Subject: Two-syringe infusion pump for laboratories

Hello,

We supply university and biotech laboratories. We need a bench infusion pump that empties one or two syringes at the same steady rate. We expect to sell 1,200 a year and can pay 450 euros each. You have a general machine and sheet-metal shop, and suppliers for castings, mouldings, extrusions, forgings, printed parts, rubber, springs and electronics, so how it is made is up to you.

It must take syringes of 1 to 60 ml, which are 6 to 31 mm across outside and 4.7 to 26.7 mm in the bore. Plunger buttons are up to 30 mm across. A full 60 ml plunger moves 107 mm, and when empty its button stands 13 mm from the front face of the barrel's flange. We need 110 N of push in all, even if it all goes to one syringe. The 60 ml size should run at up to 70 ml a minute, and the 1 ml size should advance in steps of 3 nl or less. Back pressure mustn't push the plungers back in a power cut.

Changing a syringe is done by hand and mustn't take more than 30 N. Users wear wet gloves. They need to set where delivery ends, and that end must hold even if a wrong volume was entered. A blocked line must stop the pump and sound a warning.

Bench space is tight: 270 mm wide, 195 mm deep and 120 mm high at most, without syringes and cord, and no more than 3.2 kg. It will stand in cold rooms at 4 °C and warm rooms at 40 °C, get splashed, and be wiped with 70% ethanol.

It runs on 115 and 230 V through an earthed IEC C13 cord, takes commands by USB-B and 9-pin serial, and must pass IEC 61010-1.

Regards

---

**What the syringes ask for**

The 60 ml syringe sets the length and the force. Its button starts 107 + 13 = 120 mm from the flange, so a pusher 19 mm long needs at least 139 mm between the fixed blocks. I take 143 mm. The 1 ml syringe sets the resolution: 3 nl over a bore of 17.3 mm² is 0.17 micrometres of travel. Top flow is 70 ml a minute over 560 mm², or 125 mm a minute.

Both syringes run at the same rate, so one pusher serves both. Two separate drives would double the motor, screw and driver for a freedom that nobody asked for, and the price would have to carry them.

**Where to put the motor**

The simplest drive has the motor in line with the screw. With a 143 mm span, blocks of 27 and 51 mm, a 40 mm motor and about 20 mm of coupling, that comes to 281 mm, over the 270 mm limit. Shorter blocks could bring it in, but the motor would still stand among the spills. I put the motor under the deck and bring a toothed belt up into the hollow right-hand block, which is also the syringe holder. The case is then 240 mm wide.

The belt also gives a 2 to 1 reduction. A 0.9 degree motor has 400 steps a turn, and I split each in 16. On a 1.25 mm screw, one microstep is 1.25 / (2 x 400 x 16) = 0.098 micrometres, or 1.7 nl from a 1 ml syringe. Driven directly it would be 3.4 nl, which fails. Splitting the steps more finely adds numbers but little torque to overcome friction.

**Thrust, and a nut that opens**

A ball screw would waste less torque, but back pressure could turn it in a power cut. A plain 8 x 1.25 screw has a lead slope of 1.25 / (π x 7.2) = 0.055, so any thread friction above that holds it.

A 31 mm barrel in its groove has its axis 26.5 mm above the screw and 18.5 mm to one side, a lever of 32.3 mm. With 110 N on one syringe, the pusher's 19 mm bushings carry a couple of 110 x 32.3 / 19 = 187 N. At a friction of 0.2 that adds 75 N, so the screw must deliver 185 N. That takes 185 x 3.6 x 0.26 = 173 N mm at the screw, or 87 at the motor. A NEMA 17 motor at 0.35 A gives about 110 N mm after detent torque, enough for about 140 N at the plungers. I rate the pump at 129 N.

To slide the pusher by hand, the nut has to let go. I use a brass half nut in a cross bore of the pusher, pressed into mesh from behind by a spring and pushed out by a button. The thread form decides whether it stays shut. At the motor's limit of 235 N, a 60 degree thread pushes the nut out with 235 x tan 30° = 136 N. At a friction of 0.2 the bore takes 47 N of that, and no thumb spring can hold the rest. With a load flank of 7 degrees the push is 29 N, less than the bore's friction, and a 21 N spring adds margin. Fresh oil lowers that friction and raises the thrust, so the hold has to be tested. The idle flanks are bevelled at 45 degrees, so the nut drops in almost wherever it lands.

A loaded nut binds in its bore, and in a power cut the motor can't back off to free it. The screw's left end therefore has a 2.5 mm hex socket, reached through a 3.5 mm hole in the end block. With the pump switched off, the collar's hex key, kept at the back, turns the screw clockwise and the pusher moves back. From the motor's limit of 235 N that takes 235 x 3.6 x 0.14 = 118 N mm, and the motor's detent torque adds 30. That is about 12 N on the key's short leg, 12 mm out. The hole ends at the screw's bearing and doesn't open into the case.

Thrust returns through the barrel flange into the holder, and from a 626 bearing in the same holder into the screw. The screw works in tension and the force loop stays short. The left end floats in a 686 bearing. The tipping moment and the bushings' friction go to the two 6 mm rods and, through the blocks, to a 2 mm steel deck plate with 12 mm ribs under the plastic deck. Steel pillars through the plastic carry the block screws, so the deck itself isn't clamped.

**Holding 6 mm and 31 mm barrels**

Two 120 degree grooves centre the barrels. A clamp plate on a sprung post presses each one down. A 6 mm barrel lies 0.5 mm below the holder's top, so a flat plate would miss it; a 3 mm wedge under the plate reaches in. A 31 mm barrel needs 29.5 mm of lift, and I give 34. The spring, at 0.26 N/mm, pulls with 6.7 N when closed and 15.5 N at full lift. The pump weighs 26 N, so a much stiffer spring would lift it by the knob.

**Ending the stroke**

A limit set only in firmware can be keyed in wrongly. I clamp a slit steel collar on the front rod, and the pusher runs into it. Its M3 screw at 0.9 N m pulls with about 1,500 N, so at a friction of 0.15 the collar grips with some 450 N, against a screw force of 235 N. With oil on rod and screw, at a friction of 0.1, that becomes 300 N against 390, so the collar needs a stronger clamp. The motor then stalls, a perforated disc on its rear shaft stops breaking a light beam, and the controller halts, backs the screw off one turn and beeps. A blocked line is caught the same way. A trimmer on the driver sets the highest stall thrust, and the controller lowers the motor current from there to suit the syringe chosen.

**A case for splashes and wet gloves**

A touch display costs more and responds badly to wet gloves. I choose a graphic display behind a bonded pane and 20 snap-dome keys under an embossed film, on a panel sloped at 45 degrees. The housing is one moulding in PC-ABS V0 with walls mostly 2 to 2.5 mm thick and 1 degree of draft. A folded case would need sealed seams around the panel and deck. This is the one large mould that I spend money on. Under each fixed block, 1 mm of closed-cell foam sits in a 0.7 mm seat and seals around the deck's holes.

Chassis and deck plate are laser-cut and bent from galvanised steel, with no tooling. The three blocks are milled from 6061 bar and anodised. Die casting would need three tools at 1,200 a year, and the rod and bearing bores would still be machined. Steel blocks, at about 185 cm³, would add 0.95 kg and break the mass limit. Screw, rods, posts and collar are turned from stainless 303. Motor, belt, pulleys, bearings, enclosed supply, fused inlet, switch, display and domes are bought.

**Putting it together**

The drive is built first. The 626 bearing, its retaining ring and the post guides go into the holder, then the rods and collar. The pusher follows with its nut inside. The screw is passed through with the button held in, and locked against shim and pulley. The end block closes the frame, and its rod screws are tightened once the pusher runs free. The drive goes on the housing with gaskets and pillars, and the deck plate with its motor is screwed up from below. Then come the belt, the clamps and the keypad layers. The finished top is wired to the chassis and closed over it.

**Check against the brief**

- Barrels of 6 to 31 mm: met; the clamp range covers both ends. Buttons of 30 mm: met, with grooves 37 mm apart.
- Stroke: met, 114 mm. The pusher's face can stand 10 to 124 mm from the holder, and the 60 ml syringe needs 13 to 120.
- Push: to be tested. It is rated at 129 N by calculation, also on one syringe. Missed on purpose with the smallest syringes: 110 N would make 6.4 MPa in a 1 ml barrel, so the lowered motor current gives them less; the buyer hasn't agreed to that yet. The flange of a large barrel bears on the holder only below the barrel's axis, by 11 mm or more. So 110 N tips it with 1,210 N mm, and the clamp's 14 N, 36 mm from the holder's right edge, resists with only about 500. That is a miss: the holder needs a higher flange stop, and the clamp's hold must be tested at full push too.
- 70 ml a minute: to be tested; it needs 200 turns a minute from the motor.
- Steps: 1.7 nl calculated; evenness to be tested by weighing, at the lowered current of the 1 ml syringe, where detent torque and friction may hold back single microsteps and then let several go at once. Even at 0.35 A a microstep adds only 125 x sin 5.6° = 12 N mm, against 15 of detent torque, so a greater reduction may be needed.
- Power cut: to be tested with fresh oil. The screw holds while thread friction stays above 0.055, and the nut must stay in mesh.
- Hand forces: met unloaded, 21 to 26 N at the button and up to 16 N at a clamp, its own weight included, against 30 N. Missed if the button is pressed under load: with 110 N still on the nut, a friction of 0.2 in the bore alone adds 22 N at the button, up to 48 N in all. So the load has to come off first. The controller backs off after a stall; otherwise, as after a power cut, the pump is switched off and the hex key turns the screw back with about 12 N by calculation. Whether that extra step will do is still to be asked of the buyer. Grip in wet gloves: to be tested.
- Set end and blocked line: collar, disc and sensor are drawn, but the collar needs a stronger clamp, and the board's driver, sounder and firmware aren't in the model yet; stall force, the collar's grip and the warning to be tested. In a 1 ml syringe 129 N makes 7.4 MPa, so a small syringe may leak or burst before the motor stalls. The controller therefore lowers the motor current to suit the syringe chosen, instead of one stall current for all. Each current must be tested with fresh oil; low currents may cost some evenness. A small syringe run on a larger one's setting keeps the risk, so the controller must have the size confirmed before each start.
- Size: met, 240 x 173.5 x 108.5 mm with the key clip at the back and the clamps down, within 270 x 195 x 120. Mass: met, 2.7 kg of 3.2.
- 4 to 40 °C, splashes and ethanol: to be tested. The screw enters the holder through an open 0.2 mm gap. It lies above the deck but is no seal. Clamp posts and rear vents lead into the case too; all need seals or shields.
- 115 and 230 V, C14 inlet: met by the 100-240 V supply and the inlet. USB-B and serial: only their openings are drawn; sockets and firmware must follow. IEC 61010-1: to be tested; chassis, deck plate and power supply have earth leads.
- 450 euros: not costed; quotes are needed. One pusher, bought drive parts, bent sheet and milled blocks serve it.

Two more weaknesses remain. Stall thrust shifts as the oil on the screw ages, so the screw needs regular oiling, at an interval still to be found. And the pusher only pushes: it can't draw a plunger back.

design.py (build123d, millimetres) builds the pieces and their assembly, and ends with product, the parts list, where each made piece names the folder of its shop programs. Its other words: bodies: what moves as one, the first standing still; joins: how the copies of a body hold; joints: a tree, each at 0 in the pose drawn; after: joints that move first; holds_by: the pair that keeps a setting, or hand, or load; stops: copies that meet at the end of a range; couples: gears, screws, belts and cables; followers: pushed along until they touch; springs: their two ends; cables: drawn only; order: each copy with the way it comes from, and how far; show: about six seconds of the product at work; comes_out: pulls right out; along: threaded on before the wire is fixed; pushed: stays until it is moved on; yearly: how many are made in a year; spec: the ratings, loads, sizes and flows of such a product; harnesses: wires and cables with their ends, holds and runs, cut to length. Part 1 of 2:

FILE: design.py
"""Two-syringe laboratory infusion pump: a stepper motor, a belt and a lead screw drive one pusher."""
from math import cos, pi, radians, sin, tan

from build123d import *


# Housing
WIDTH, DEPTH, RIM, LIP, DECK = 240, 170, 6, 19, 66
WALL, PANEL_WALL, DRAFT, EDGE_R, INNER_R, DECK_R = 2.5, 2, 1, 2.5, 1, 7
SLOPE, PANEL_LENGTH = 45, 79
PANEL = Plane((0, 0, LIP), x_dir=(1, 0, 0), z_dir=(0, -sin(radians(SLOPE)), cos(radians(SLOPE))))
RIDGE = Plane(PANEL.from_local_coords((0, PANEL_LENGTH, 0)), z_dir=PANEL.y_dir)
NOTCH_W, NOTCH_TOP = 202, 58  # opening for the rear panel
FLOOR_SCREWS = [(-86, 8.5), (86, 8.5)]
GASKET_T, GASKET_SEAT, GASKET_R = 1, 0.7, 3  # closed-cell foam under each fixed block, squeezed 30%

# Keypad, in the panel's plane about the keypad's middle
PAD_W, PAD_H, PAD_UP, RECESS = 226, 68, 37.5, 1.7  # the recess leaves room for the bond lines
KEY_BOARD_T, SPACER_T, SEAL_T, FILM_T, EMBOSS, PANE_T = 0.8, 0.2, 0.175, 0.26, 0.45, 1  # the overlay is the thinnest film that can be formed
DOME_D, DOME_RISE, CROWN_D, KEY_TRAVEL, CHAMBER_D, KEY_SPAN, RUN_SPAN = 8, 0.5, 4, 0.3, 8.3, 16, 13
DOME_H = SPACER_T + SEAL_T + EMBOSS  # each key lies on its dome's actuator
KEYPAD = PANEL.shift_origin(PANEL.from_local_coords((0, PAD_UP, 0)))
WINDOW_X, WINDOW_W, WINDOW_H, PANE_LAP = 6.5, 89, 48, 3
PANE_ROOM = (WINDOW_W + 2 * PANE_LAP + 0.6, WINDOW_H + 2 * PANE_LAP + 0.6)
CROSS_X, CROSS_Y, RUN_Y, RUN_PITCH, DIGITS_X = -74.5, 7, -20.5, 21, 83.5
ARROWS_APART, DIGITS_APART = (16.5, 13), (16, 14)
RUN_KEYS = [(CROSS_X + i * RUN_PITCH, RUN_Y, 14, 7.5) for i in (-1, 0, 1)]  # x, y, width, height
ARROW_KEYS = [(CROSS_X + ARROWS_APART[0] * i, CROSS_Y + ARROWS_APART[1] * j, 9.5, 9.5) for i, j in ((0, 1), (-1, 0), (1, 0), (0, -1))]
DIGIT_KEYS = [(DIGITS_X + DIGITS_APART[0] * i, DIGITS_APART[1] * j, 13.5, 9) for j in (1.5, 0.5, -0.5, -1.5) for i in (-1, 0, 1)]
KEYS = [*RUN_KEYS, *ARROW_KEYS, (CROSS_X, CROSS_Y, 11.5, 11.5), *DIGIT_KEYS]
LAMPS, LAMP_D = [(-105.5, 24), *[(x - 8.5, y + 4) for x, y, _, _ in RUN_KEYS]], 2  # the seal film closes these holes
TAIL = (-92, 24)  # the key board's socket
PANEL_OPENINGS = [(WINDOW_X, 0, WINDOW_W + 2, WINDOW_H + 2), (TAIL[0] - 2, TAIL[1], 29, 13), *[(x, y, 4.5, 8.5) for x, y in LAMPS[1:]]]
LCD_SEAT, LCD_T = 9, 1.6
LCD_SCREWS = [(WINDOW_X + 53 * i, 27 * j) for i in (-1, 1) for j in (-1, 1)]

# Drive: each block has its origin on the lead screw's axis, in its left face
AXIS_Y, AXIS_H, BLOCK_W, BLOCK_R = 118, 11, 90, 3
AXIS_Z = DECK + AXIS_H
END_X, END_L, END_TOP = -110.5, 27, 8
HOLDER_L, HOLDER_TOP = 51, 15.5
HOLDER_X = -END_X - HOLDER_L
PUSHER_X, PUSHER_L, PUSHER_W, PUSHER_UNDER, PUSHER_TOP = -35.5, 19, 85, 8.5, 31.5
SPAN = HOLDER_X - END_X - END_L
ROD_D, ROD_Y, ROD_IN, ROD_SEAT, BUSH_D, BUSH_PRESS, PLAY = 6, 31, 10, 11, 8, 0.03, 0.03
BUSH_BORE = ROD_D + BUSH_PRESS  # pressing closes it by about 0.02
SCREW_D, PITCH, THREAD_TURNS, THREAD_DEPTH, ROOT_W, RELIEF = 8, 1.25, 112, 0.8, 0.57, 1.5
FLANK, LEAD_IN = 7, 0.38  # buttress form, so that thrust doesn't cam the nut open; the idle flank is bevelled 45 degrees this deep, which points the crests so that the nut drops in
SCREW_WAY, HOLDER_WAY = 9, 8.4
BEARING_D, BEARING_W, BEARING_BORE, BEARING_FIT, BEARING_SEAT = 13, 5, 6, 0.01, 7  # ball bearing 686, floating in the end block
HEX_SOCKET, HEX_DEEP, HEX_WAY = 2.55, 4, 3.5  # through the end block the hex key turns the screw back by hand
THRUST_D, THRUST_W, THRUST_X, THRUST_RELIEF = 19, 6, 4.5, 16  # ball bearing 626, pressed into the holder
CIRCLIP_D, CIRCLIP_T, CIRCLIP_B, CIRCLIP_GROOVE, CIRCLIP_ROOM = 20, 1, 2.2, 1.1, 3.5  # retaining ring DIN 472-19 keeps it on its shoulder
CIRCLIP_X = THRUST_X + THRUST_W
TIGHT_JOURNAL, SLIP_JOURNAL, SCREW_TIP, PLUG_D = 6.004, 5.995, 4.5, 19.2
SCREW_L = SPAN + THRUST_X
POCKET_L, POCKET_W, POCKET_R = 32, 25, 4.5  # the pulley's room; the belt slips off past the screw's tip
POCKET_X, POCKET_STEPS = CIRCLIP_X + CIRCLIP_ROOM + POCKET_L / 2, [(POCKET_W, 9), (16, 12.2)]  # width and height
END_SCREWS = [(x, y) for x in (7, 20) for y in (-38, 38)]
HOLDER_SCREWS = [(x, y) for x in (15, 44) for y in (-28.5, 28.5)]
END_LOCKS, HOLDER_LOCKS = ([(x, -ROD_Y), (x, ROD_Y)] for x in (END_L - ROD_IN / 2, ROD_IN / 2))  # set screws under the rods
BLOCK_TAP, PILLAR_D = 12, 7  # steel pillars carry the blocks' screws through the plastic deck
VEE_Y, VEE_W, VEE_ANGLE = 18.5, 24, 120  # takes syringe barrels of 1 to 60 ml, 6 to 35 across
VEE_SLOPE = tan(radians(90 - VEE_ANGLE / 2))

# Release
BUTTON_D, BUTTON_L, BUTTON_OUT, RELEASE = 13, 10.5, 8, 3
NUT_D, NUT_FRONT, NUT_BACK, NUT_STUD = BUTTON_D - 0.06, PUSHER_W / 2 + BUTTON_OUT - BUTTON_L, 20, 6
NUT_POCKET_D, NUT_POCKET_L, NUT_MINOR, NUT_MAJOR, NUT_RELIEF = 10, 14, 6.6, 8.2, 1.2
NUT_GAP, NUT_GAP_R, NUT_GAP_Y = (10, 9), 2.8, -2.3  # this opening leaves a quarter turn of thread behind the screw
KEYWAY_W = BUSH_D + 0.3
KEYWAY_Y = -ROD_Y - (RELEASE + KEYWAY_W - BUSH_D - BUSH_PRESS) / 2  # its rear end rests on the front bushing and takes the spring
NUT_SPRING = dict(wire=1, outer=9.5, active_coils=9, free_length=30.5, fitted_length=NUT_POCKET_L + RELEASE)

# Clamps and stop collar
CLAMP_X, POST_Y, POST_D, LIFT = 15, 39, 6, 34
PLATE_W, PLATE_L, PLATE_TAIL, PLATE_T, PLATE_R, PLATE_HOLE, WEDGE_W, WEDGE_H = 18.5, 40, 4.5, 3.2, 1.5, 12, 18, 3
KNOB_D, KNOB_T, KNOB_CHAMFER, NECK_D, NECK_H, POST_THREAD = 20, 6, 0.8, 12, 4, 9
GUIDE_L, GUIDE_SEAT, POST_WAY, POST_TIP, CLIP_D, CLIP_T, WASHER_T = 40, 20.5, 6.5, 2.2, 5, 0.7, 1.6
COLLAR_X, COLLAR_D, COLLAR_L, COLLAR_TURN, SLIT, SLIT_BACK, PINCH_AT, PINCH_SEAT = 37, 19, 10, 50, 0.8, 7, 6, 4

# Under the deck
SHEET, DECK_SHEET = 1.5, 2
UNDER = DECK - WALL - DECK_SHEET
GUIDE_FOOT = HOLDER_TOP + AXIS_H + GUIDE_L - GUIDE_SEAT  # below the holder's top
POST_FOOT = GUIDE_FOOT + LIFT + WASHER_T
CLAMP_SPRING = dict(wire=0.8, outer=11.6, active_coils=11, free_length=75, fitted_length=GUIDE_FOOT + LIFT - (HOLDER_TOP + AXIS_Z - UNDER))
DECK_LEFT, DECK_RIGHT, DECK_FRONT, DECK_BACK, TAB_X, TAB_W, TAB_LOW = -109, 110, 70, 164, 75, 44, 14
RIB_H, REAR_RIB = 12, (-60, 64)  # the deck plate's edges are bent down; the rear one between inlet and clamp spring
REAR_RIB_Y = DECK_BACK - 2 * DECK_SHEET
BELT_X, BELT_W, BELT_T, BELT_PITCH, TEETH, CENTRES = 87.5, 6, 0.8, 2, (32, 16), 40.7  # belt 130-2GT
PULLEY_R = [n * BELT_PITCH / 2 / pi for n in TEETH]  # teeth are drawn as their pitch circle
PULLEY_W, PULLEY_HUB = 9, 7
PULLEY_X = BELT_X - PULLEY_W / 2 - PULLEY_HUB
SHIM_L = PULLEY_X - HOLDER_X - THRUST_X - THRUST_W
CLAMPED_L = THRUST_W + SHIM_L + PULLEY_HUB + PULLEY_W  # bearing, shim and pulley, between the screw's shoulder and its nut
MOTOR_Z, MOTOR_W, MOTOR_L, MOTOR_HOLES, PILOT_D, SHAFT_D, TENSION = AXIS_Z - CENTRES, 42, 40, 31, 22, 5, 2  # NEMA 17
DISC_X, DISC_D, DISC_T, DISC_HUB_D, DISC_L, DISC_HOLES, DISC_HOLE_D, DISC_RING = 20, 38, 1, 12, 8, 16, 3, 16.5
SENSOR, SENSOR_EARS, SENSOR_T, SENSOR_STANDOFF = (DISC_X + DISC_T / 2, AXIS_Y - 13), [(-9.5, 0), (9.5, 0)], 3.2, 6
SENSOR_Z = UNDER + DECK_SHEET - SENSOR_STANDOFF
SENSOR_SCREWS = [(SENSOR[0] + x, SENSOR[1]) for x, _ in SENSOR_EARS]
DECK_STUD = (52, 80)

# Chassis
FLOOR = RIM + SHEET
REAR = Plane((0, DEPTH - WALL, RIM), x_dir=(-1, 0, 0), z_dir=(0, cos(radians(DRAFT)), sin(radians(DRAFT))))
CHASSIS_W, FLOOR_FRONT, REAR_H, SIDE_H, SIDE_L = 228, WALL + 0.5, 54, 9, 160
REAR_SCREWS, INLET, SWITCH, KEY_CLIP = [(-107, 24), (107, 24)], (81, 32.5), (57, 32.5), (42, 47.5)
INLET_CUT, SWITCH_CUT, KEY_OUT = (27.5, 31.5), (19.4, 13), 4.5
BOARD_X, BOARD_W, BOARD_D, BOARD_T, STANDOFF = -23, 70, 110, 1.6, 8
BOARD_Y = DEPTH - WALL - SHEET - 1 - BOARD_D / 2
BOARD_HOLES = [(i * (BOARD_W / 2 - 4.5), y) for i in (-1, 1) for y in (4.5 - BOARD_D / 2, BOARD_D / 2 - 20)]
STANDOFFS = [(BOARD_X + x, BOARD_Y + y) for x, y in BOARD_HOLES]
USB_X, DB9_X, DB9_BACK = -18, 13, 9.1
DATA_CUTS = [(-BOARD_X - USB_X, 15.2, 14, 13), (-BOARD_X - DB9_X, 15.9, 32, 14)]
SUPPLY_X, SUPPLY_Y, SUPPLY_W, SUPPLY_L, SUPPLY_H, SUPPLY_HOLES = -87, 63, 51, 78, 28, [(0, -27.5), (0, 27.5)]
TERMINAL_PITCH, TERMINAL_H, INLET_DEEP, SWITCH_DEEP = 7.62, 11, 19, 11
SUPPLY_SCREWS = [(SUPPLY_X, SUPPLY_Y + y) for _, y in SUPPLY_HOLES]
EARTH_STUDS, RING_T, BLADE_X = [(-107, 138), (-80, 143), (92, 52)], 0.8, 7
FEET = [(104 * i, y) for i in (-1, 1) for y in (17, 154)]
SOCKET_UP, CORD_D, CORD_OUT, CORD_FROM, BOOT_D, BOOT_FROM, BOOT_TO = 5.5, 7.5, 21, 20, 14, 32, 57

# Mains switch, about the rocker's pivot
TILT, ROCKER_L, ROCKER_UNDER, STEM_W, STEM_L, STEM_SEAT = 10, 15, 2, 4, 7, 2.5  # rocker and blade tilt this far each way, against each other
FULCRUM, WELL_DEEP, PLUNGER_D, PLUNGER_L, PLUNGER_LIFT = 9, 10, 2.5, 3.5, 0.4
STRIP_T, STRIP_W, CRADLE_H, CONTACT_X, CONTACT_R = 0.5, 4.6, 3.4, 5.2, 0.8
TILT_SIN, TILT_COS = sin(radians(TILT)), cos(radians(TILT))
CRADLE_W = STEM_W * cos(radians(2 * TILT)) + 2 * (STEM_L * sin(radians(2 * TILT)) - FULCRUM * TILT_SIN + PLAY)  # its flanks let the stem force a stuck contact open
NOSE_MID = FULCRUM - STRIP_T - PLUNGER_D / 2  # the centre of the plunger's nose, at dead centre
NOSE_END = (NOSE_MID - FULCRUM * (1 - TILT_COS)) / cos(radians(2 * TILT))  # and when on or off
ROCKER_SPRING = dict(wire=0.4, outer=2.4, active_coils=10, free_length=8.6, fitted_length=STEM_SEAT + NOSE_END - PLUNGER_L)

# Sockets, from pin 1 onward
KEYPAD_NETS = ["+5V", "GND", "STOP_LED", "PAUSE_LED", "RUN_LED", *[f"COL{n}" for n in range(5, 0, -1)], *[f"ROW{n}" for n in range(4, 0, -1)]]
DISPLAY_NETS = ["+5V", "GND", "LCD_RESET", "LCD_A0", "LCD_CS", "MOSI", "SCK", "BACKLIGHT"]
MOTOR_NETS, SENSOR_NETS = ["A1", "A2", "B2", "B1"], ["EMITTER", "GND", "STALL"]

UP = (Align.CENTER, Align.CENTER, Align.MIN)
ALONG_X, ALONG_Y, FLIP = Rot(0, 90, 0), Rot(-90, 0, 0), Rot(180, 0, 0)
CUT = Mode.SUBTRACT


def round_bar(d, start, end, plane=Plane.XY, at=((0, 0),), mode=Mode.ADD):
    """Cylinders along the plane's normal, from start to end."""
    with Locations([plane.location * Pos(u, v, start) for u, v in at]):
        Cylinder(d / 2, end - start, align=UP, mode=mode)


def slab(w, h, start, end, at=((0, 0),), mode=Mode.ADD):
    with Locations([(u, v, start) for u, v in at]):
        Box(w, h, end - start, align=UP, mode=mode)


def rims(part, d, *levels, axis=Axis.Z):
    """The circular edges of diameter d at these places along the axis."""
    return [e for e in part.edges().filter_by(GeomType.CIRCLE)
            if e.is_closed and abs(2 * e.radius - d) < 0.001 and any(abs(e.arc_center.dot(axis.direction) - v) < 0.001 for v in levels)]


def flange(root, t, height, length):
    """A square bend of radius t and its leg. root lies on the inner face where the bend starts, x outward and y up the leg."""
    with BuildPart() as p:
        with BuildSketch(root):
            with BuildLine():
                RadiusArc((0, -t), (2 * t, t), -2 * t)
                Polyline((2 * t, t), (2 * t, height - t), (t, height - t), (t, t))
                RadiusArc((t, t), (0, 0), t)
                Line((0, 0), (0, -t))
            make_face()
        extrude(amount=length / 2, both=True)
    return p.part


def on_deck(x0, points):
    return [(x0 + x, AXIS_Y + y) for x, y in points]


DECK_SCREWS = on_deck(END_X, END_SCREWS) + on_deck(HOLDER_X, HOLDER_SCREWS)
POSTS = [(CLAMP_X, -POST_Y), (CLAMP_X, POST_Y)]
RODS = [(-ROD_Y, 0), (ROD_Y, 0)]


def drafted(inset, top):
    with BuildPart() as p:
        with BuildSketch(Plane.XY.offset(RIM)):
            with Locations((0, DEPTH / 2)):
                Rectangle(WIDTH - 2 * inset, DEPTH - 2 * inset)
        extrude(amount=top - RIM, taper=DRAFT)
    return p.part


def housing_outside():
    with BuildPart() as bezel:
        add(drafted(0, DECK + 20))
        split(bisect_by=PANEL, keep=Keep.BOTTOM)
        split(bisect_by=RIDGE, keep=Keep.BOTTOM)
        fillet(bezel.edges().filter_by(lambda e: e.center().Z > RIM + 1), EDGE_R)
    with BuildPart() as p:
        add(drafted(0, DECK))
        fillet(p.edges().group_by(Axis.Z)[-1].filter_by(Axis.Y), DECK_R)
        fillet(p.edges().filter_by(lambda e: e.center().Y > DEPTH - 2 and e.center().Z > RIM + 1), EDGE_R)
        split(bisect_by=RIDGE.offset(-2 * EDGE_R), keep=Keep.TOP)
        add(bezel.part)
    return p.part


def housing_room():
    with BuildPart() as bezel:
        add(drafted(WALL, DECK + 20))
        split(bisect_by=RIDGE.offset(-WALL), keep=Keep.BOTTOM)
    with BuildPart() as bosses:  # for the display; they stand along the mould's pull
        for x, y in LCD_SCREWS:
            seat = KEYPAD.from_local_coords((x, y, -LCD_SEAT))
            with BuildSketch(Plane.XY.offset(seat.Z - 6)):
                with Locations((seat.X, seat.Y - 1.5)):
                    RectangleRounded(4.2, 7.5, 1.5)
            extrude(amount=18, taper=-DRAFT)
        split(bisect_by=KEYPAD.offset(-LCD_SEAT), keep=Keep.TOP)
    with BuildPart() as p:
        add(drafted(WALL, DECK - WALL))
        fillet(p.edges().group_by(Axis.Z)[-1].filter_by(Axis.Y), DECK_R - WALL)
        add(bezel.part)
        split(bisect_by=PANEL.offset(-RECESS - PANEL_WALL), keep=Keep.BOTTOM)
        rear = max(p.faces().filter_by(GeomType.PLANE), key=lambda f: f.normal_at().Y)
        panel = p.faces().filter_by(PANEL)[0]
        fillet([e for e in rear.edges() + panel.edges() + p.edges().group_by(lambda e: e.center().Y)[0] if e.center().Z > RIM + 1], INNER_R)
        add(bosses.part, mode=CUT)
        with Locations([(x, y, FLOOR) for x, y in FLOOR_SCREWS]):
            Cone(3, 3.3, 25, align=UP, mode=CUT)
    return p.part


def keypad_recess():
    """Its upper wall stands along the mould's pull."""
    half = PAD_H / 2 + 0.3
    with BuildPart() as p:
        with BuildSketch(Plane(KEYPAD.origin, x_dir=KEYPAD.y_dir, z_dir=KEYPAD.x_dir)):
            Polygon((-half, 0), (-half, -RECESS), (half - RECESS + 0.3, -RECESS), (half + 0.4, 0), align=None)
        extrude(amount=PAD_W / 2 + 0.3, both=True)
    return p.part


def panel_opening(x, y, w, h):
    with BuildPart() as p:
        with BuildSketch(KEYPAD.offset(-RECESS)):
            with Locations((x, y)):
                RectangleRounded(w, h, 2)
        extrude(amount=-PANEL_WALL)
    return p.part


def deck_openings():
    with BuildPart() as p:
        with BuildSketch(Plane.XY.offset(DECK - WALL)):
            with Locations(DECK_SCREWS):
                Circle(PILLAR_D / 2 + 0.3)
            with Locations(on_deck(HOLDER_X, POSTS)):
                Circle(BUSH_D / 2 + 0.4)
            with Locations((HOLDER_X + POCKET_X, AXIS_Y)):
                RectangleRounded(POCKET_L, POCKET_W, POCKET_R)
        extrude(amount=WALL)
        with BuildSketch(Plane.XY.offset(DECK)):  # seats for the gaskets
            for x, length in ((END_X, END_L), (HOLDER_X, HOLDER_L)):
                with Locations((x + length / 2, AXIS_Y)):
                    RectangleRounded(length, BLOCK_W, GASKET_R)
        extrude(amount=-GASKET_SEAT)
    return p.part


def gasket(length, screws):
    with BuildSketch() as s:
        with Locations((length / 2, 0)):
            RectangleRounded(length, BLOCK_W, GASKET_R)
        with Locations(screws):
            Circle(PILLAR_D / 2, mode=CUT)
    return s.sketch


def make_end_gasket():
    with BuildPart() as p:
        extrude(gasket(END_L, END_SCREWS), GASKET_T)
    return p.part


def make_holder_gasket():
    with BuildPart() as p:
        with BuildSketch():
            add(gasket(HOLDER_L, HOLDER_SCREWS))
            with Locations(POSTS):
                Circle(BUSH_D / 2, mode=CUT)
            with Locations((POCKET_X, 0)):
                RectangleRounded(POCKET_L, POCKET_W, POCKET_R, mode=CUT)
        extrude(amount=GASKET_T)
    return p.part


def housing_moulding():
    with BuildPart() as p:
        add(housing_outside())
        add([housing_room(), keypad_recess(), deck_openings(), *[panel_opening(*o) for o in PANEL_OPENINGS]], mode=CUT)
        with BuildSketch(REAR.offset(-1)):
            with Locations((0, -1)):
                Trapezoid(NOTCH_W + 2, NOTCH_TOP - RIM + 1, 87, align=(Align.CENTER, Align.MIN))
        extrude(amount=WALL + 2, mode=CUT)
        with Locations([(x, y, FLOOR) for x, y in FLOOR_SCREWS]):
            Cone(1.2, 1.05, 15, align=UP, mode=CUT)
    return p.part


def make_housing():
    with BuildPart() as p:
        add(housing_moulding())
        round_bar(3.4, -1, WALL + 1, REAR, REAR_SCREWS, CUT)
        round_bar(1.8, -LCD_SEAT, 0, KEYPAD, LCD_SCREWS, CUT)
    return p.part


def make_overlay():
    with BuildPart() as p:
        with BuildSketch():
            Rectangle(PAD_W, PAD_H)
            with Locations((WINDOW_X, 0)):
                RectangleRounded(WINDOW_W, WINDOW_H, 2, mode=CUT)
            with Locations(LAMPS):
                Circle(LAMP_D / 2, mode=CUT)
        extrude(amount=FILM_T)
        add(pillows(FILM_T))
        add(pillows(0), mode=CUT)
    return p.part


def pillows(level):
    """The embossed keys, standing on that level."""
    with BuildPart() as p:
        with BuildSketch(Plane.XY.offset(level)):
            for x, y, w, h in KEYS:
                with Locations((x, y)):
                    SlotOverall(w, h) if w > h else Circle(w / 2)
        extrude(amount=EMBOSS, taper=45)
    return p.part


def keypad_layer():
    """Outline of key board and spacer, open for the pane."""
    with BuildSketch() as s:
        with Locations((0, -RECESS / 2)):
            RectangleRounded(PAD_W, PAD_H - RECESS, 1)
        with Locations((WINDOW_X, 0)):
            RectangleRounded(*PANE_ROOM, 2, mode=CUT)
    return s.sketch


def make_spacer():
    with BuildPart() as p:
        with BuildSketch():
            add(keypad_layer())
            with Locations([key[:2] for key in KEYS]):
                Circle(CHAMBER_D / 2, mode=CUT)
            with Locations(LAMPS):
                Circle(LAMP_D / 2 + 0.5, mode=CUT)
        extrude(amount=SPACER_T)
    return p.part


def make_seal_film():
    """Clear, and unbroken over lamps and display. Over each field of keys the overlay lies free, so that it flexes lightly and the keys share their air."""
    with BuildPart() as p:
        with BuildSketch():
            with Locations((0, -RECESS / 2)):
                RectangleRounded(PAD_W, PAD_H - RECESS, 1)
            with Locations((DIGITS_X, 0)):
                RectangleRounded(2 * DIGITS_APART[0] + KEY_SPAN, 3 * DIGITS_APART[1] + KEY_SPAN, 4, mode=CUT)
            with Locations((CROSS_X, CROSS_Y)):
                RectangleRounded(2 * ARROWS_APART[0] + KEY_SPAN, 2 * ARROWS_APART[1] + KEY_SPAN - 2, 4, mode=CUT)
            with Locations([key[:2] for key in RUN_KEYS]):
                Circle(RUN_SPAN / 2, mode=CUT)
            with Locations((CROSS_X, RUN_Y - 4.5)):  # passes below the lamps
                RectangleRounded(2 * RUN_PITCH + KEY_SPAN, 10, 3, mode=CUT)
        extrude(amount=SEAL_T)
    return p.part


def make_key_board():
    with BuildPart() as p:
        extrude(keypad_layer(), KEY_BOARD_T)
    return p.part


def make_pane():
    with BuildPart() as p:
        with BuildSketch():
            RectangleRounded(WINDOW_W + 2 * PANE_LAP, WINDOW_H + 2 * PANE_LAP, 2)
        extrude(amount=PANE_T)
    return p.part


def block(length, width, under, top):
    with BuildPart() as p:
        slab(length, width, -under, top, [(length / 2, 0)])
        fillet(p.edges().filter_by(Axis.X).group_by(Axis.Z)[-1], BLOCK_R)
    return p.part


def make_end_block():
    with BuildPart() as p:
        add(block(END_L, BLOCK_W, AXIS_H, END_TOP))
        round_bar(ROD_D, END_L - ROD_SEAT, END_L, Plane.YZ, RODS, CUT)
        round_bar(BEARING_D + BEARING_FIT, END_L - BEARING_SEAT, END_L, Plane.YZ, mode=CUT)
        round_bar(HEX_WAY, 0, END_L, Plane.YZ, mode=CUT)
        round_bar(3, -AXIS_H, 0, at=END_LOCKS, mode=CUT)
        round_bar(4, -AXIS_H, BLOCK_TAP - AXIS_H, at=END_SCREWS, mode=CUT)
        chamfer(rims(p.part, ROD_D, END_L, axis=Axis.X), 0.4)
    return p.part


def make_holder():
    with BuildPart() as p:
        add(block(HOLDER_L, BLOCK_W, AXIS_H, HOLDER_TOP))
        with BuildSketch(Plane.YZ):
            with Locations((-VEE_Y, HOLDER_TOP), (VEE_Y, HOLDER_TOP)):
                Polygon((-VEE_W / 2, 0), (0, -VEE_W / 2 * VEE_SLOPE), (VEE_W / 2, 0), align=None)
        extrude(amount=HOLDER_L, mode=CUT)
        round_bar(ROD_D, 0, ROD_SEAT, Plane.YZ, RODS, CUT)
        round_bar(3, -AXIS_H, 0, at=HOLDER_LOCKS, mode=CUT)
        round_bar(HOLDER_WAY, 0, POCKET_X, Plane.YZ, mode=CUT)
        round_bar(THRUST_RELIEF, THRUST_X - 1, POCKET_X, Plane.YZ, mode=CUT)
        round_bar(THRUST_D - BEARING_FIT, THRUST_X, POCKET_X, Plane.YZ, mode=CUT)
        round_bar(CIRCLIP_D, CIRCLIP_X, CIRCLIP_X + CIRCLIP_GROOVE, Plane.YZ, mode=CUT)
        round_bar(PLUG_D, POCKET_X, HOLDER_L, Plane.YZ, mode=CUT)
        for width, height in POCKET_STEPS:
            with BuildSketch(Plane.XY.offset(-AXIS_H)):
                with Locations((POCKET_X, 0)):
                    RectangleRounded(POCKET_L, width, POCKET_R)
            extrude(amount=AXIS_H + height, mode=CUT)
        round_bar(POST_WAY, -AXIS_H, HOLDER_TOP, at=POSTS, mode=CUT)
        round_bar(BUSH_D, -AXIS_H, GUIDE_SEAT + 0.5 - AXIS_H, at=POSTS, mode=CUT)
        round_bar(4, -AXIS_H, BLOCK_TAP - AXIS_H, at=HOLDER_SCREWS, mode=CUT)
        chamfer(rims(p.part, ROD_D, 0, axis=Axis.X), 0.4)
    return p.part


def make_pusher():
    with BuildPart() as p:
        add(block(PUSHER_L, PUSHER_W, PUSHER_UNDER, PUSHER_TOP))
        round_bar(BUSH_D, 0, PUSHER_L, Plane.YZ, RODS, CUT)
        round_bar(SCREW_WAY, 0, PUSHER_L, Plane.YZ, mode=CUT)
        round_bar(BUTTON_D, -NUT_BACK - RELEASE, PUSHER_W / 2, Plane.XZ, [(PUSHER_L / 2, 0)], CUT)
    return p.part


def make_bushing(length=PUSHER_L):
    with BuildPart() as p:
        round_bar(BUSH_D + BUSH_PRESS, 0, length)
        chamfer(p.edges().filter_by(GeomType.CIRCLE), 0.2)
        round_bar(BUSH_BORE, 0, length, mode=CUT)
    return p.part


def make_post_guide():  # guides post and spring, and ends the lift
    return make_bushing(GUIDE_L)


def make_guide_rod():
    with BuildPart() as p:
        round_bar(ROD_D - PLAY, 0, SPAN + 2 * ROD_IN)
        chamfer(p.edges().filter_by(GeomType.CIRCLE), 0.5)
    return p.part


def thread_groove(root, crest):
    """One turn of the groove, between these radii. The flank toward +z is idle on the screw, that toward -z in the nut."""
    s, slope = (1 if crest > root else -1), tan(radians(FLANK))
    past, knee = THREAD_DEPTH + 0.05, THREAD_DEPTH - LEAD_IN
    bevel = ROOT_W / 2 + knee * slope
    section = [(0, -ROOT_W / 2), (past, -ROOT_W / 2 - past * slope), (past, bevel + past - knee), (knee, bevel), (0, ROOT_W / 2)]
    with BuildPart() as p:
        with BuildSketch(Plane.XZ):
            Polygon(*[(root + s * rise, s * z) for rise, z in section], align=None)
        sweep(path=Helix(PITCH, PITCH, SCREW_D / 2), is_frenet=True)
    return p.part


def make_lead_screw():  # 8 x 1.25, right hand
    root = SCREW_D / 2 - THREAD_DEPTH
    groove = thread_groove(root, SCREW_D / 2)
    end, tip = THREAD_TURNS * PITCH, SCREW_L + CLAMPED_L + SCREW_TIP
    with BuildPart() as threaded:
        with Locations((0, 0, -PITCH)):
            Cylinder(SCREW_D / 2, end + PITCH, align=UP, rotation=(0, 0, 45))
        with Locations([(0, 0, k * PITCH) for k in range(-2, THREAD_TURNS + 1)]):
            add(groove, mode=CUT)
    with BuildPart() as p:
        round_bar(TIGHT_JOURNAL, -PITCH - BEARING_W, -PITCH)
        round_bar(2 * root - 0.1, end, end + RELIEF)  # relief for the threading tool
        round_bar(SCREW_D, end + RELIEF, SCREW_L)
        round_bar(SLIP_JOURNAL, SCREW_L, tip)  # its tip is threaded M6
        chamfer(rims(p.part, TIGHT_JOURNAL, -PITCH - BEARING_W) + rims(p.part, SLIP_JOURNAL, tip), 0.5)
        hub = PULLEY_X - END_X - END_L
        slab(1, SCREW_D, hub, hub + PULLEY_HUB, [(BEARING_BORE / 2, 0)], CUT)  # flat for the pulley's set screw
        with BuildSketch(Plane.XY.offset(-PITCH - BEARING_W)):  # socket for the hex key
            RegularPolygon(HEX_SOCKET / 2, 6, major_radius=False)
        extrude(amount=HEX_DEEP, mode=CUT)
        add(threaded.part)
    return p.part


def make_half_nut():
    with BuildPart() as p:
        round_bar(NUT_D, -NUT_BACK, NUT_FRONT, Plane.XZ)
        round_bar(4, NUT_FRONT, NUT_FRONT + NUT_STUD, Plane.XZ)
        chamfer(rims(p.part, 4, -NUT_FRONT - NUT_STUD, axis=Axis.Y) + rims(p.part, NUT_D, NUT_BACK, axis=Axis.Y), 0.5)
        round_bar(NUT_POCKET_D, -NUT_BACK, NUT_POCKET_L - NUT_BACK, Plane.XZ, mode=CUT)
        round_bar(4, NUT_FRONT, NUT_FRONT + NUT_RELIEF, Plane.XZ, mode=CUT)
        round_bar(3, NUT_FRONT, NUT_FRONT + NUT_RELIEF, Plane.XZ)
        with BuildSketch(Plane.YZ):
            Circle(NUT_MINOR / 2)
            with Locations((NUT_GAP_Y, 0)):
                RectangleRounded(*NUT_GAP, NUT_GAP_R)
            with Locations((KEYWAY_Y, 0)):  # the front bushing passes here and keys the nut
                SlotCenterToCenter(RELEASE, KEYWAY_W)
        extrude(amount=BUTTON_D, both=True, mode=CUT)
        groove = thread_groove(NUT_MAJOR / 2, NUT_MINOR / 2)
        with Locations([ALONG_X * Pos(0, 0, (k + 0.5) * PITCH) for k in range(-7, 6)]):
            add(groove, mode=CUT)
    return p.part


def make_button():
    with BuildPart() as p:
        round_bar(BUTTON_D - 0.1, 0, BUTTON_L)
        chamfer(rims(p.part, BUTTON_D - 0.1, BUTTON_L), 0.5)
        round_bar(4, 0, BUTTON_L - 2, mode=CUT)
    return p.part


def make_spring(wire, outer, fitted_length, **_):
    with BuildPart() as p:
        round_bar(outer, 0, fitted_length)
        round_bar(outer - 2 * wire, 0, fitted_length, mode=CUT)
    return p.part


def make_nut_spring():
    return make_spring(**NUT_SPRING)


def make_clamp_spring():
    return make_spring(**CLAMP_SPRING)


def make_clamp_plate():
    reach, half = POST_Y - VEE_Y, WEDGE_W / 2
    with BuildPart() as p:
        with BuildSketch():
            with Locations((0, PLATE_L / 2 - PLATE_TAIL)):
                RectangleRounded(PLATE_W, PLATE_L, PLATE_R)
        extrude(amount=PLATE_T)
        with BuildSketch(Plane.YZ):  # the wedge reaches into the groove for thin barrels
            with Locations((reach, 0)):
                tip = half - WEDGE_H / VEE_SLOPE
                Polygon((-half, 0), (-tip, -WEDGE_H), (tip, -WEDGE_H), (half, 0), align=None)
        extrude(amount=PLATE_W / 2, both=True)
        round_bar(PLATE_HOLE, -WEDGE_H, PLATE_T, at=[(0, reach)], mode=CUT)
        chamfer(p.edges().group_by(Axis.Z)[-1], 0.3)
        round_bar(4.1, 0, PLATE_T, mode=CUT)
    return p.part


def make_knob():
    with BuildPart() as p:
        round_bar(NECK_D, 0, NECK_H)
        round_bar(KNOB_D, NECK_H, NECK_H + KNOB_T)
        chamfer(rims(p.part, KNOB_D, NECK_H, NECK_H + KNOB_T), KNOB_CHAMFER)
        round_bar(4, 0, NECK_H + KNOB_T - 2, mode=CUT)
    return p.part


def make_post():
    with BuildPart() as p:
        round_bar(POST_D - PLAY, -POST_FOOT - POST_TIP, 0)
        round_bar(4, 0, POST_THREAD)
        chamfer(rims(p.part, 4, POST_THREAD) + rims(p.part, POST_D - PLAY, -POST_FOOT - POST_TIP), 0.5)
        round_bar(POST_D, -POST_FOOT - CLIP_T - 0.05, -POST_FOOT, mode=CUT)  # groove for clip DIN 6799-5
        round_bar(CLIP_D, -POST_FOOT - CLIP_T - 0.05, -POST_FOOT)
    return p.part


def make_collar():
    screw = [(PINCH_AT, COLLAR_L / 2)]
    with BuildPart() as p:
        round_bar(COLLAR_D, 0, COLLAR_L)
        chamfer(p.edges().filter_by(GeomType.CIRCLE), 0.4)
        round_bar(ROD_D, 0, COLLAR_L, mode=CUT)
        slab(COLLAR_D, SLIT, 0, COLLAR_L, [(COLLAR_D / 2 - SLIT_BACK, 0)], CUT)
        round_bar(3, -COLLAR_D, 0, Plane.XZ, screw, CUT)
        round_bar(3.4, 0, COLLAR_D, Plane.XZ, screw, CUT)
        round_bar(6, PINCH_SEAT, COLLAR_D, Plane.XZ, screw, CUT)
    return p.part


def make_stall_disc():
    with BuildPart() as p:
        with BuildSketch():
            Circle(DISC_D / 2)
            with PolarLocations(DISC_RING, DISC_HOLES):
                Circle(DISC_HOLE_D / 2, mode=CUT)
        extrude(amount=DISC_T)
        round_bar(DISC_HUB_D, DISC_T, DISC_L)
        round_bar(SHAFT_D, 0, DISC_L, mode=CUT)
        round_bar(3, 0, DISC_HUB_D, Plane.YZ, [(0, (DISC_T + DISC_L) / 2)], CUT)
    return p.part


def deck_plate_flat():
    """The web, up to where the three bends start."""
    t, (left, right) = DECK_SHEET, REAR_RIB
    with BuildSketch() as s:
        Polygon((DECK_LEFT, DECK_FRONT), (DECK_RIGHT, DECK_FRONT), (DECK_RIGHT, DECK_BACK), (DECK_LEFT, DECK_BACK), align=None)
        fillet(s.vertices().group_by(Axis.Y)[-1], 3)
        with Locations((TAB_X - 2 * t, AXIS_Y)):
            Rectangle(DECK_RIGHT, TAB_W + 2 * t, align=(Align.MIN, Align.CENTER), mode=CUT)
            Rectangle(t, TAB_W, align=(Align.MIN, Align.CENTER))
        with Locations(((left + right) / 2, REAR_RIB_Y - t)):
            Rectangle(right - left + 2 * t, RIB_H, align=(Align.CENTER, Align.MIN), mode=CUT)
            Rectangle(right - left, t, align=(Align.CENTER, Align.MIN))
        for d, places in ((4.5, DECK_SCREWS), (BUSH_D + 0.4, on_deck(HOLDER_X, POSTS)), (4, [DECK_STUD]), (4.2, SENSOR_SCREWS)):
            with Locations(places):
                Circle(d / 2, mode=CUT)
    return s.sketch


def motor_slots():
    """Slots that let the motor down to tension the belt, about the motor's axis."""
    with BuildSketch() as s:
        SlotCenterToCenter(TENSION, PILOT_D + 0.5, rotation=90)
        with GridLocations(MOTOR_HOLES, MOTOR_HOLES, 2, 2):
            SlotCenterToCenter(TENSION, 3.4, rotation=90)
    return s.sketch


def make_deck_plate():
    t = DECK_SHEET
    with BuildPart() as p:
        with BuildSketch(Plane.XY.offset(UNDER)):
            add(deck_plate_flat())
        extrude(amount=t)
        add(flange(Plane((TAB_X - t, AXIS_Y, UNDER), (1, 0, 0), (0, 1, 0)), t, UNDER + t - TAB_LOW, TAB_W))
        add(flange(Plane(((DECK_LEFT + DECK_RIGHT) / 2, DECK_FRONT, UNDER), (0, -1, 0), (1, 0, 0)), t, RIB_H, DECK_RIGHT - DECK_LEFT))
        add(flange(Plane((sum(REAR_RIB) / 2, REAR_RIB_Y, UNDER), (0, 1, 0), (-1, 0, 0)), t, RIB_H, REAR_RIB[1] - REAR_RIB[0]))
        with BuildSketch(Plane.YZ.offset(TAB_X)):
            with Locations((AXIS_Y, MOTOR_Z)):
                add(motor_slots())
        extrude(amount=t, mode=CUT)
    return p.part


def floor_holes():
    with BuildSketch() as s:
        for d, places in ((3.4, SUPPLY_SCREWS), (4.2, STANDOFFS), (4, EARTH_STUDS)):
            with Locations(places):
                Circle(d / 2)
        with Locations(FLOOR_SCREWS):
            SlotOverall(4.6, 3.2, rotation=90)
        with Locations((55, AXIS_Y)), GridLocations(7, 0, 6, 1):
            SlotOverall(40, 3, rotation=90)
    return s.sketch


def rear_holes():
    """As seen from behind, above the floor's underside."""
    with BuildSketch() as s:
        with Locations(REAR_SCREWS):
            Circle(2.1)
        for x, y, w, h in (INLET + INLET_CUT, SWITCH + SWITCH_CUT[::-1], *DATA_CUTS):
            with Locations((x, y)):
                Rectangle(w, h)
        with Locations((-66, 31)), GridLocations(7, 0, 8, 1):
            SlotOverall(26, 3, rotation=90)
    return s.sketch


def make_chassis():
    t = SHEET
    outer = [REAR.from_local_coords((0, v, 0)) for v in (0, REAR_H)]
    inner = [REAR.from_local_coords((0, v, -t)) for v in (t / cos(radians(DRAFT)) + t * tan(radians(DRAFT)), REAR_H)]
    with BuildPart() as p:
        with BuildSketch(Plane.YZ) as s:
            Polygon((FLOOR_FRONT, FLOOR), (FLOOR_FRONT, RIM), *[(v.Y, v.Z) for v in outer + inner[::-1]], align=None)
            fillet(s.vertices().sort_by_distance((outer[0].Y, RIM, 0))[0], 2 * t)
            fillet(s.vertices().sort_by_distance((inner[0].Y, FLOOR, 0))[0], t)
        extrude(amount=CHASSIS_W / 2, both=True)
        for i in (-1, 1):  # the sides close the case and back the housing's walls
            add(flange(Plane((i * CHASSIS_W / 2, FLOOR_FRONT + SIDE_L / 2, FLOOR), (i, 0, 0), (0, -i, 0)), t, SIDE_H, SIDE_L))
        with BuildSketch(Plane.XY.offset(RIM)):
            add(floor_holes())
        extrude(amount=t, mode=CUT)
        with BuildSketch(REAR):
            add(rear_holes())
        extrude(amount=-t, mode=CUT)
    return p.part


def make_control_board():
    with BuildPart() as p:
        with BuildSketch():
            RectangleRounded(BOARD_W, BOARD_D, 2)
            with Locations(BOARD_HOLES + [(DB9_X + x, BOARD_D / 2 - DB9_BACK) for x in (-12.5, 12.5)]):
                Circle(1.6, mode=CUT)
        extrude(amount=BOARD_T)
    return p.part


def make_screw(d, length, head_d, head_h, socket=0):
    with BuildPart() as p:
        round_bar(head_d, 0, head_h)
        fillet(rims(p.part, head_d, head_h), 0.3 if socket else head_h / 2)
        round_bar(d, -length, 0)
        if socket:
            with BuildSketch(Plane.XY.offset(head_h)):
                RegularPolygon(socket / 2, 6, major_radius=False)
            extrude(amount=-head_h / 2, mode=CUT)
    return p.part


def make_ring(outer, bore, start, end):
    with BuildPart() as p:
        round_bar(outer, start, end)
        if bore:
            round_bar(bore, start, end, mode=CUT)
    return p.part


def make_nut(d, flats, height):
    with BuildPart() as p:
        with BuildSketch():
            RegularPolygon(flats / 2, 6, major_radius=False)
            Circle(d / 2, mode=CUT)
        extrude(amount=height)
    return p.part


def make_motor_screw():  # a spanner reaches its head from below
    with BuildPart() as p:
        add(make_nut(3, 5.5, 2))
        round_bar(3, -6, 2)
    return p.part


def make_blanking_plug():
    with BuildPart() as p:
        round_bar(PLUG_D + 2, 0, 1)
        round_bar(PLUG_D - 0.2, -4.5, 0)
        for z in (-3.5, -2):  # ribs that grip the bore
            round_bar(PLUG_D + 0.3, z, z + 0.5)
        round_bar(PLUG_D - 2, -4.5, 0, mode=CUT)
    return p.part


def make_earth_blade():  # takes a 6.3 mm receptacle
    with BuildPart() as p:
        slab(BLADE_X + 4, 8, 0, RING_T, [(BLADE_X / 2 - 2, 0)])
        slab(RING_T, 6.3, 0, 12, [(BLADE_X, 0)])
        round_bar(4.3, 0, RING_T, mode=CUT)
    return p.part


def make_clinch_nut():
    with BuildPart() as p:
        add([make_ring(6.3, 3, 0, 1.5), make_ring(4.2, 3, -0.9, 0)])
    return p.part


def make_clip():
    with BuildPart() as p:
        add(make_ring(11, CLIP_D, 0, CLIP_T))
        slab(6, 4.2, 0, CLIP_T, [(3, 0)], CUT)
    return p.part


def make_circlip():  # its gap faces the pocket's mouth
    with BuildPart() as p:
        add(make_ring(CIRCLIP_D, CIRCLIP_D - 2 * CIRCLIP_B, 0, CIRCLIP_T))
        slab(CIRCLIP_D / 2, 5, 0, CIRCLIP_T, [(CIRCLIP_D / 4, 0)], CUT)
    return p.part


def make_foot():
    with BuildPart() as p:
        Cone(6.7, 8, RIM, align=(Align.CENTER, Align.CENTER, Align.MAX))
    return p.part


def dome_part(*section):
    with BuildPart() as p:
        with BuildSketch(Plane.XZ):
            Polygon(*section, align=None)
        revolve()
    return p.part


def make_dome():  # one steel dome is drawn as skirt and crown
    """The skirt, which stands on the outer pad."""
    r = DOME_D / 2
    return dome_part((r, 0), (r, 0.1), (CROWN_D / 2 + 0.05, DOME_RISE), (CROWN_D / 2 + 0.05, DOME_RISE - 0.1), (r - 0.3, 0))


def make_crown():
    """The dome's middle with its actuator, which snaps down onto the inner pad."""
    return dome_part((0, KEY_TRAVEL), (CROWN_D / 2, KEY_TRAVEL), (CROWN_D / 2, DOME_RISE), (1, DOME_RISE + 0.05), (1, DOME_H), (0, DOME_H))


def make_display():
    with BuildPart() as p:
        slab(112, 62, -LCD_T, 0)
        slab(98, 56, 0, 5)
        slab(18, 5, -LCD_T - 6, -LCD_T, [(0, 15)])
        round_bar(2.5, -LCD_T, 0, at=[(x - WINDOW_X, y) for x, y in LCD_SCREWS], mode=CUT)
    return p.part


MOTOR_SCREWS = [(i * MOTOR_HOLES / 2, j * MOTOR_HOLES / 2) for i in (-1, 1) for j in (-1, 1)]


def make_motor():  # NEMA 17 face: pilot 22, four M3 at 31
    with BuildPart() as p:
        slab(MOTOR_W, MOTOR_W, -MOTOR_L, 0)
        chamfer(p.edges().filter_by(Axis.Z), 4)
        round_bar(PILOT_D, 0, 2)
        slab(16, 7, 2 - MOTOR_L, 8 - MOTOR_L, [(0, -MOTOR_W / 2 - 3.5)])
        round_bar(SHAFT_D + 0.06, -MOTOR_L, 2, mode=CUT)
        round_bar(3, -5, 0, at=MOTOR_SCREWS, mode=CUT)
    return p.part


def make_motor_shaft():
    with BuildPart() as p:
        round_bar(SHAFT_D, DISC_X - TAB_X, 24)
        slab(1, SHAFT_D, 9, 24, [(SHAFT_D / 2, 0)], CUT)
        slab(1, SHAFT_D, DISC_X - TAB_X, -MOTOR_L - 3, [(SHAFT_D / 2, 0)], CUT)
    return p.part


def make_pulley(radius, bore, hub_d, flange_d=0):
    with BuildPart() as p:
        round_bar(hub_d, 0, PULLEY_HUB)
        round_bar(2 * radius, PULLEY_HUB, PULLEY_HUB + PULLEY_W)
        for z in (PULLEY_HUB, PULLEY_HUB + PULLEY_W - 1) if flange_d else ():
            round_bar(flange_d, z, z + 1)
        round_bar(bore, 0, PULLEY_HUB + PULLEY_W, mode=CUT)
        round_bar(3, 0, hub_d, Plane.YZ, [(0, PULLEY_HUB / 2)], CUT)
    return p.part


def make_belt():
    with BuildPart() as p:
        with BuildSketch():
            for more, mode in ((BELT_T, Mode.ADD), (0, CUT)):
                big, small = (r + more for r in PULLEY_R)
                s = (big - small) / CENTRES
                c = (1 - s * s) ** 0.5
                with BuildSketch(mode=mode):
                    Circle(big)
                    with Locations((CENTRES, 0)):
                        Circle(small)
                    Polygon((big * s, -big * c), (CENTRES + small * s, -small * c), (CENTRES + small * s, small * c), (big * s, big * c), align=None)
        extrude(amount=BELT_W / 2, both=True)
    return p.part


def make_sensor():
    with BuildPart() as p:
        slab(25, 6, 0, SENSOR_T)
        slab(4.5, 6, 0, 13, [(-3.8, 0), (3.8, 0)])
        round_bar(3.3, 0, SENSOR_T, at=SENSOR_EARS, mode=CUT)
    return p.part


def make_supply():
    with BuildPart() as p:
        slab(SUPPLY_W, SUPPLY_L, 0, SUPPLY_H)
        slab(SUPPLY_W, 14, 16, SUPPLY_H, [(0, SUPPLY_L / 2 - 7)], CUT)
        round_bar(3, 0, 5, at=SUPPLY_HOLES, mode=CUT)
    return p.part


def snap_in(cut, rim, depth, tabs):
    """A panel part's flange, body, barbs and 4.8 mm tabs."""
    w, h = cut
    with BuildPart() as p:
        slab(w + 2 * rim, h + 2 * rim, 0, 2)
        slab(w - 0.2, h - 0.2, -depth, 0)
        with BuildSketch(Plane.XZ):
            Polygon((-w / 2 - 0.5, -SHEET), (0.1 - w / 2, -SHEET - 4), (w / 2 - 0.1, -SHEET - 4), (w / 2 + 0.5, -SHEET), align=None)
        extrude(amount=2.5, both=True)
        slab(0.8, 4.8, -depth - 7, -depth, tabs)
    return p.part


INLET_TABS, SWITCH_TABS = [(-7, -8), (7, 3), (0, 11)], [(-3.5, 0), (3.5, 0)]  # fused live, neutral, earth
INLET_PINS = [(-7, SOCKET_UP - 2), (7, SOCKET_UP - 2), (0, SOCKET_UP + 2)]  # IEC C14: pins 4 x 2, 14 apart, earth 4 off


def c13(play, pin, start, end, mode):
    with BuildSketch(Plane.XY.offset(start)) as s:
        with Locations((0, SOCKET_UP)):
            Rectangle(24 + play, 16 + play)
        chamfer(s.vertices().group_by(Axis.Y)[-1], 4.5)
    with BuildPart() as p:
        extrude(s.sketch, end - start)
        slab(pin, 4, start, end - 3, INLET_PINS, CUT)
    add(p.part, mode=mode)


def make_inlet():
    with BuildPart() as p:
        add(snap_in(INLET_CUT, 2, INLET_DEEP, INLET_TABS))
        c13(0.4, 2, -15, 2, CUT)
        slab(22, 8, 2, 2.5, [(0, -10)])  # fuse drawer
    return p.part

def make_cord_plug():
    axis = Plane((0, SOCKET_UP, CORD_OUT), x_dir=(0, 1, 0), z_dir=(1, 0, 0))
    with BuildPart() as p:
        slab(32, 20, 2.5, CORD_OUT + 8, [(2, SOCKET_UP)])
        fillet(p.edges().filter_by(lambda e: e.center().Z > 3), 4)
        c13(0, 1.96, -15, 2.5, Mode.ADD)
        with Locations(axis.offset(14)):
            Cone(8, BOOT_D / 2, BOOT_FROM - 14, align=UP)
        round_bar(BOOT_D, BOOT_FROM, BOOT_TO, axis)
        fillet(rims(p.part, BOOT_D, BOOT_TO, axis=Axis.X), 1.5)
        round_bar(CORD_D, CORD_FROM, BOOT_TO, axis, mode=CUT)
        with BuildPart(mode=CUT):  # slots of the bend relief
            for k in range(7):
                with BuildSketch(axis.offset(BOOT_FROM + 1.5 + 2.9 * k)):
                    Circle(BOOT_D)
                    Circle(CORD_D / 2 + 0.3, mode=CUT)
                    Rectangle(2 * BOOT_D, 2, mode=CUT)
                    Rectangle(2, 2 * BOOT_D, mode=CUT)
                extrude(amount=1.4)
    return p.part


def make_switch():
    ledge = ROCKER_L / 2 * TILT_SIN + ROCKER_UNDER * TILT_COS  # stops the rocker both ways
    contact = CRADLE_H * TILT_COS - CONTACT_X * TILT_SIN - CONTACT_R - FULCRUM
    with BuildPart() as p:
        add(snap_in(SWITCH_CUT, 1, SWITCH_DEEP, SWITCH_TABS))  # the case and its two brass terminals are drawn as one
        slab(17, 10.2, -ledge, 2, mode=CUT)
        slab(ROCKER_L, STRIP_W + 0.4, -WELL_DEEP, 0, mode=CUT)
        slab(1.3, STRIP_W + 2.4, -WELL_DEEP, 0, mode=CUT)  # grooves for the blade's ears
        round_bar(2.06, -6, 6, Plane.XZ, mode=CUT)
        slab(2, 3, -WELL_DEEP, contact, [(i * (CONTACT_X + 0.5), 0) for i in (-1, 1)])  # the live terminal's contact, and an idle rest
        with BuildSketch(Plane.XZ):  # the switched terminal ends in the blade's fulcrum
            Polygon((-0.6, -WELL_DEEP), (0.6, -WELL_DEEP), (0, -FULCRUM), align=None)
        extrude(amount=STRIP_W / 2, both=True)
    return p.part


def make_rocker():
    half = ROCKER_L / 2
    with BuildPart() as p:
        with BuildSketch(Plane.XZ):
            Polygon((-half, -ROCKER_UNDER), (half, -ROCKER_UNDER), (half, 4.5), (0, 3.5), (-half, 4.5), align=None)
        extrude(amount=5, both=True)
        round_bar(2, -5.9, 5.9, Plane.XZ)
        slab(STEM_W, STEM_W, -STEM_L, 0)
        round_bar(PLUNGER_D + 0.1, -STEM_L, STEM_SEAT, mode=CUT)
    return p.part


def make_rocker_plunger():
    with BuildPart() as p:
        Sphere(PLUNGER_D / 2)
        round_bar(PLUNGER_D, 0, PLUNGER_L)
    return p.part


def make_rocker_spring():
    return make_spring(**ROCKER_SPRING)


def make_contact_blade():
    """A see-saw: the plunger slides along its cradle and tips it over as it passes the fulcrum."""
    flank, tip = (CRADLE_W + STRIP_T) / 2, CONTACT_X + 1
    with BuildPart() as p:
        with BuildLine(Plane.XZ.shift_origin((0, 0, STRIP_T / 2))):
            FilletPolyline((-tip, CRADLE_H), (-flank, CRADLE_H), (-flank, 0), (flank, 0), (flank, CRADLE_H), (tip, CRADLE_H), radius=STRIP_T)
        with BuildSketch(Plane.YZ):
            Rectangle(STRIP_W, STRIP_T, align=(Align.CENTER, Align.MIN))
        sweep()
        slab(1, STRIP_W + 2, 0, STRIP_T)
        with Locations([(i * CONTACT_X, 0, CRADLE_H) for i in (-1, 1)]):
            Sphere(CONTACT_R, arc_size2=0, align=(Align.CENTER, Align.CENTER, Align.MAX))
    return p.part


def hexagon(plane):
    with BuildSketch(plane) as s:
        RegularPolygon(1.25, 6, major_radius=False)
    return s.sketch


def make_hex_key():  # for the collar screw and the lead screw's socket
    with BuildPart() as p:
        with BuildLine():
            FilletPolyline((20, 0), (-35, 0), (-35, -17), radius=3)
        sweep(hexagon(Plane.YZ.offset(20)))
    return p.part


def make_key_clip():
    with BuildPart() as p:
        slab(14, 6, -KEY_OUT, 2.2)
        extrude(hexagon(Plane.YZ), 7, both=True, mode=CUT)
        slab(14, 1.5, 0, 2.2, mode=CUT)
    return p.part


axis = Pos(0, AXIS_Y, AXIS_Z)
screw_at = axis * Pos(END_X + END_L, 0, 0) * ALONG_X
pulley_at = axis * Pos(PULLEY_X, 0, 0) * ALONG_X
motor_at = Pos(TAB_X, AXIS_Y, MOTOR_Z) * ALONG_X
pinion_at = motor_at * Pos(0, 0, BELT_X + PULLEY_W / 2 + PULLEY_HUB - TAB_X) * FLIP
disc_at = motor_at * Pos(0, 0, DISC_X - TAB_X)
nut_at = axis * Pos(PUSHER_X + PUSHER_L / 2, 0, 0)
clamps = [axis * Pos(HOLDER_X + x, y, HOLDER_TOP) * Rot(0, 0, 180 * (y > 0)) for x, y in POSTS]
collar_at = axis * Pos(COLLAR_X, -ROD_Y, 0) * Rot(-COLLAR_TURN, 0, 0) * ALONG_X
pinch_at = collar_at * Pos(PINCH_AT, -PINCH_SEAT, COLLAR_L / 2) * Rot(90, 0, 0)
pad_at = KEYPAD.location * Pos(0, 0, -RECESS)
display_at = KEYPAD.location * Pos(WINDOW_X, 0, -LCD_SEAT)
inlet_at, switch_at, hex_key_at = (REAR.location * at for at in (Pos(*INLET), Pos(*SWITCH) * Rot(0, 0, 90), Pos(*KEY_CLIP, KEY_OUT)))
rocker_at, cradle_at = switch_at * Rot(0, TILT, 0), switch_at * Pos(0, 0, -FULCRUM) * Rot(0, -TILT, 0)
plunger_at = rocker_at * Pos(0, 0, -NOSE_END)
supply_at = Pos(SUPPLY_X, SUPPLY_Y, FLOOR)
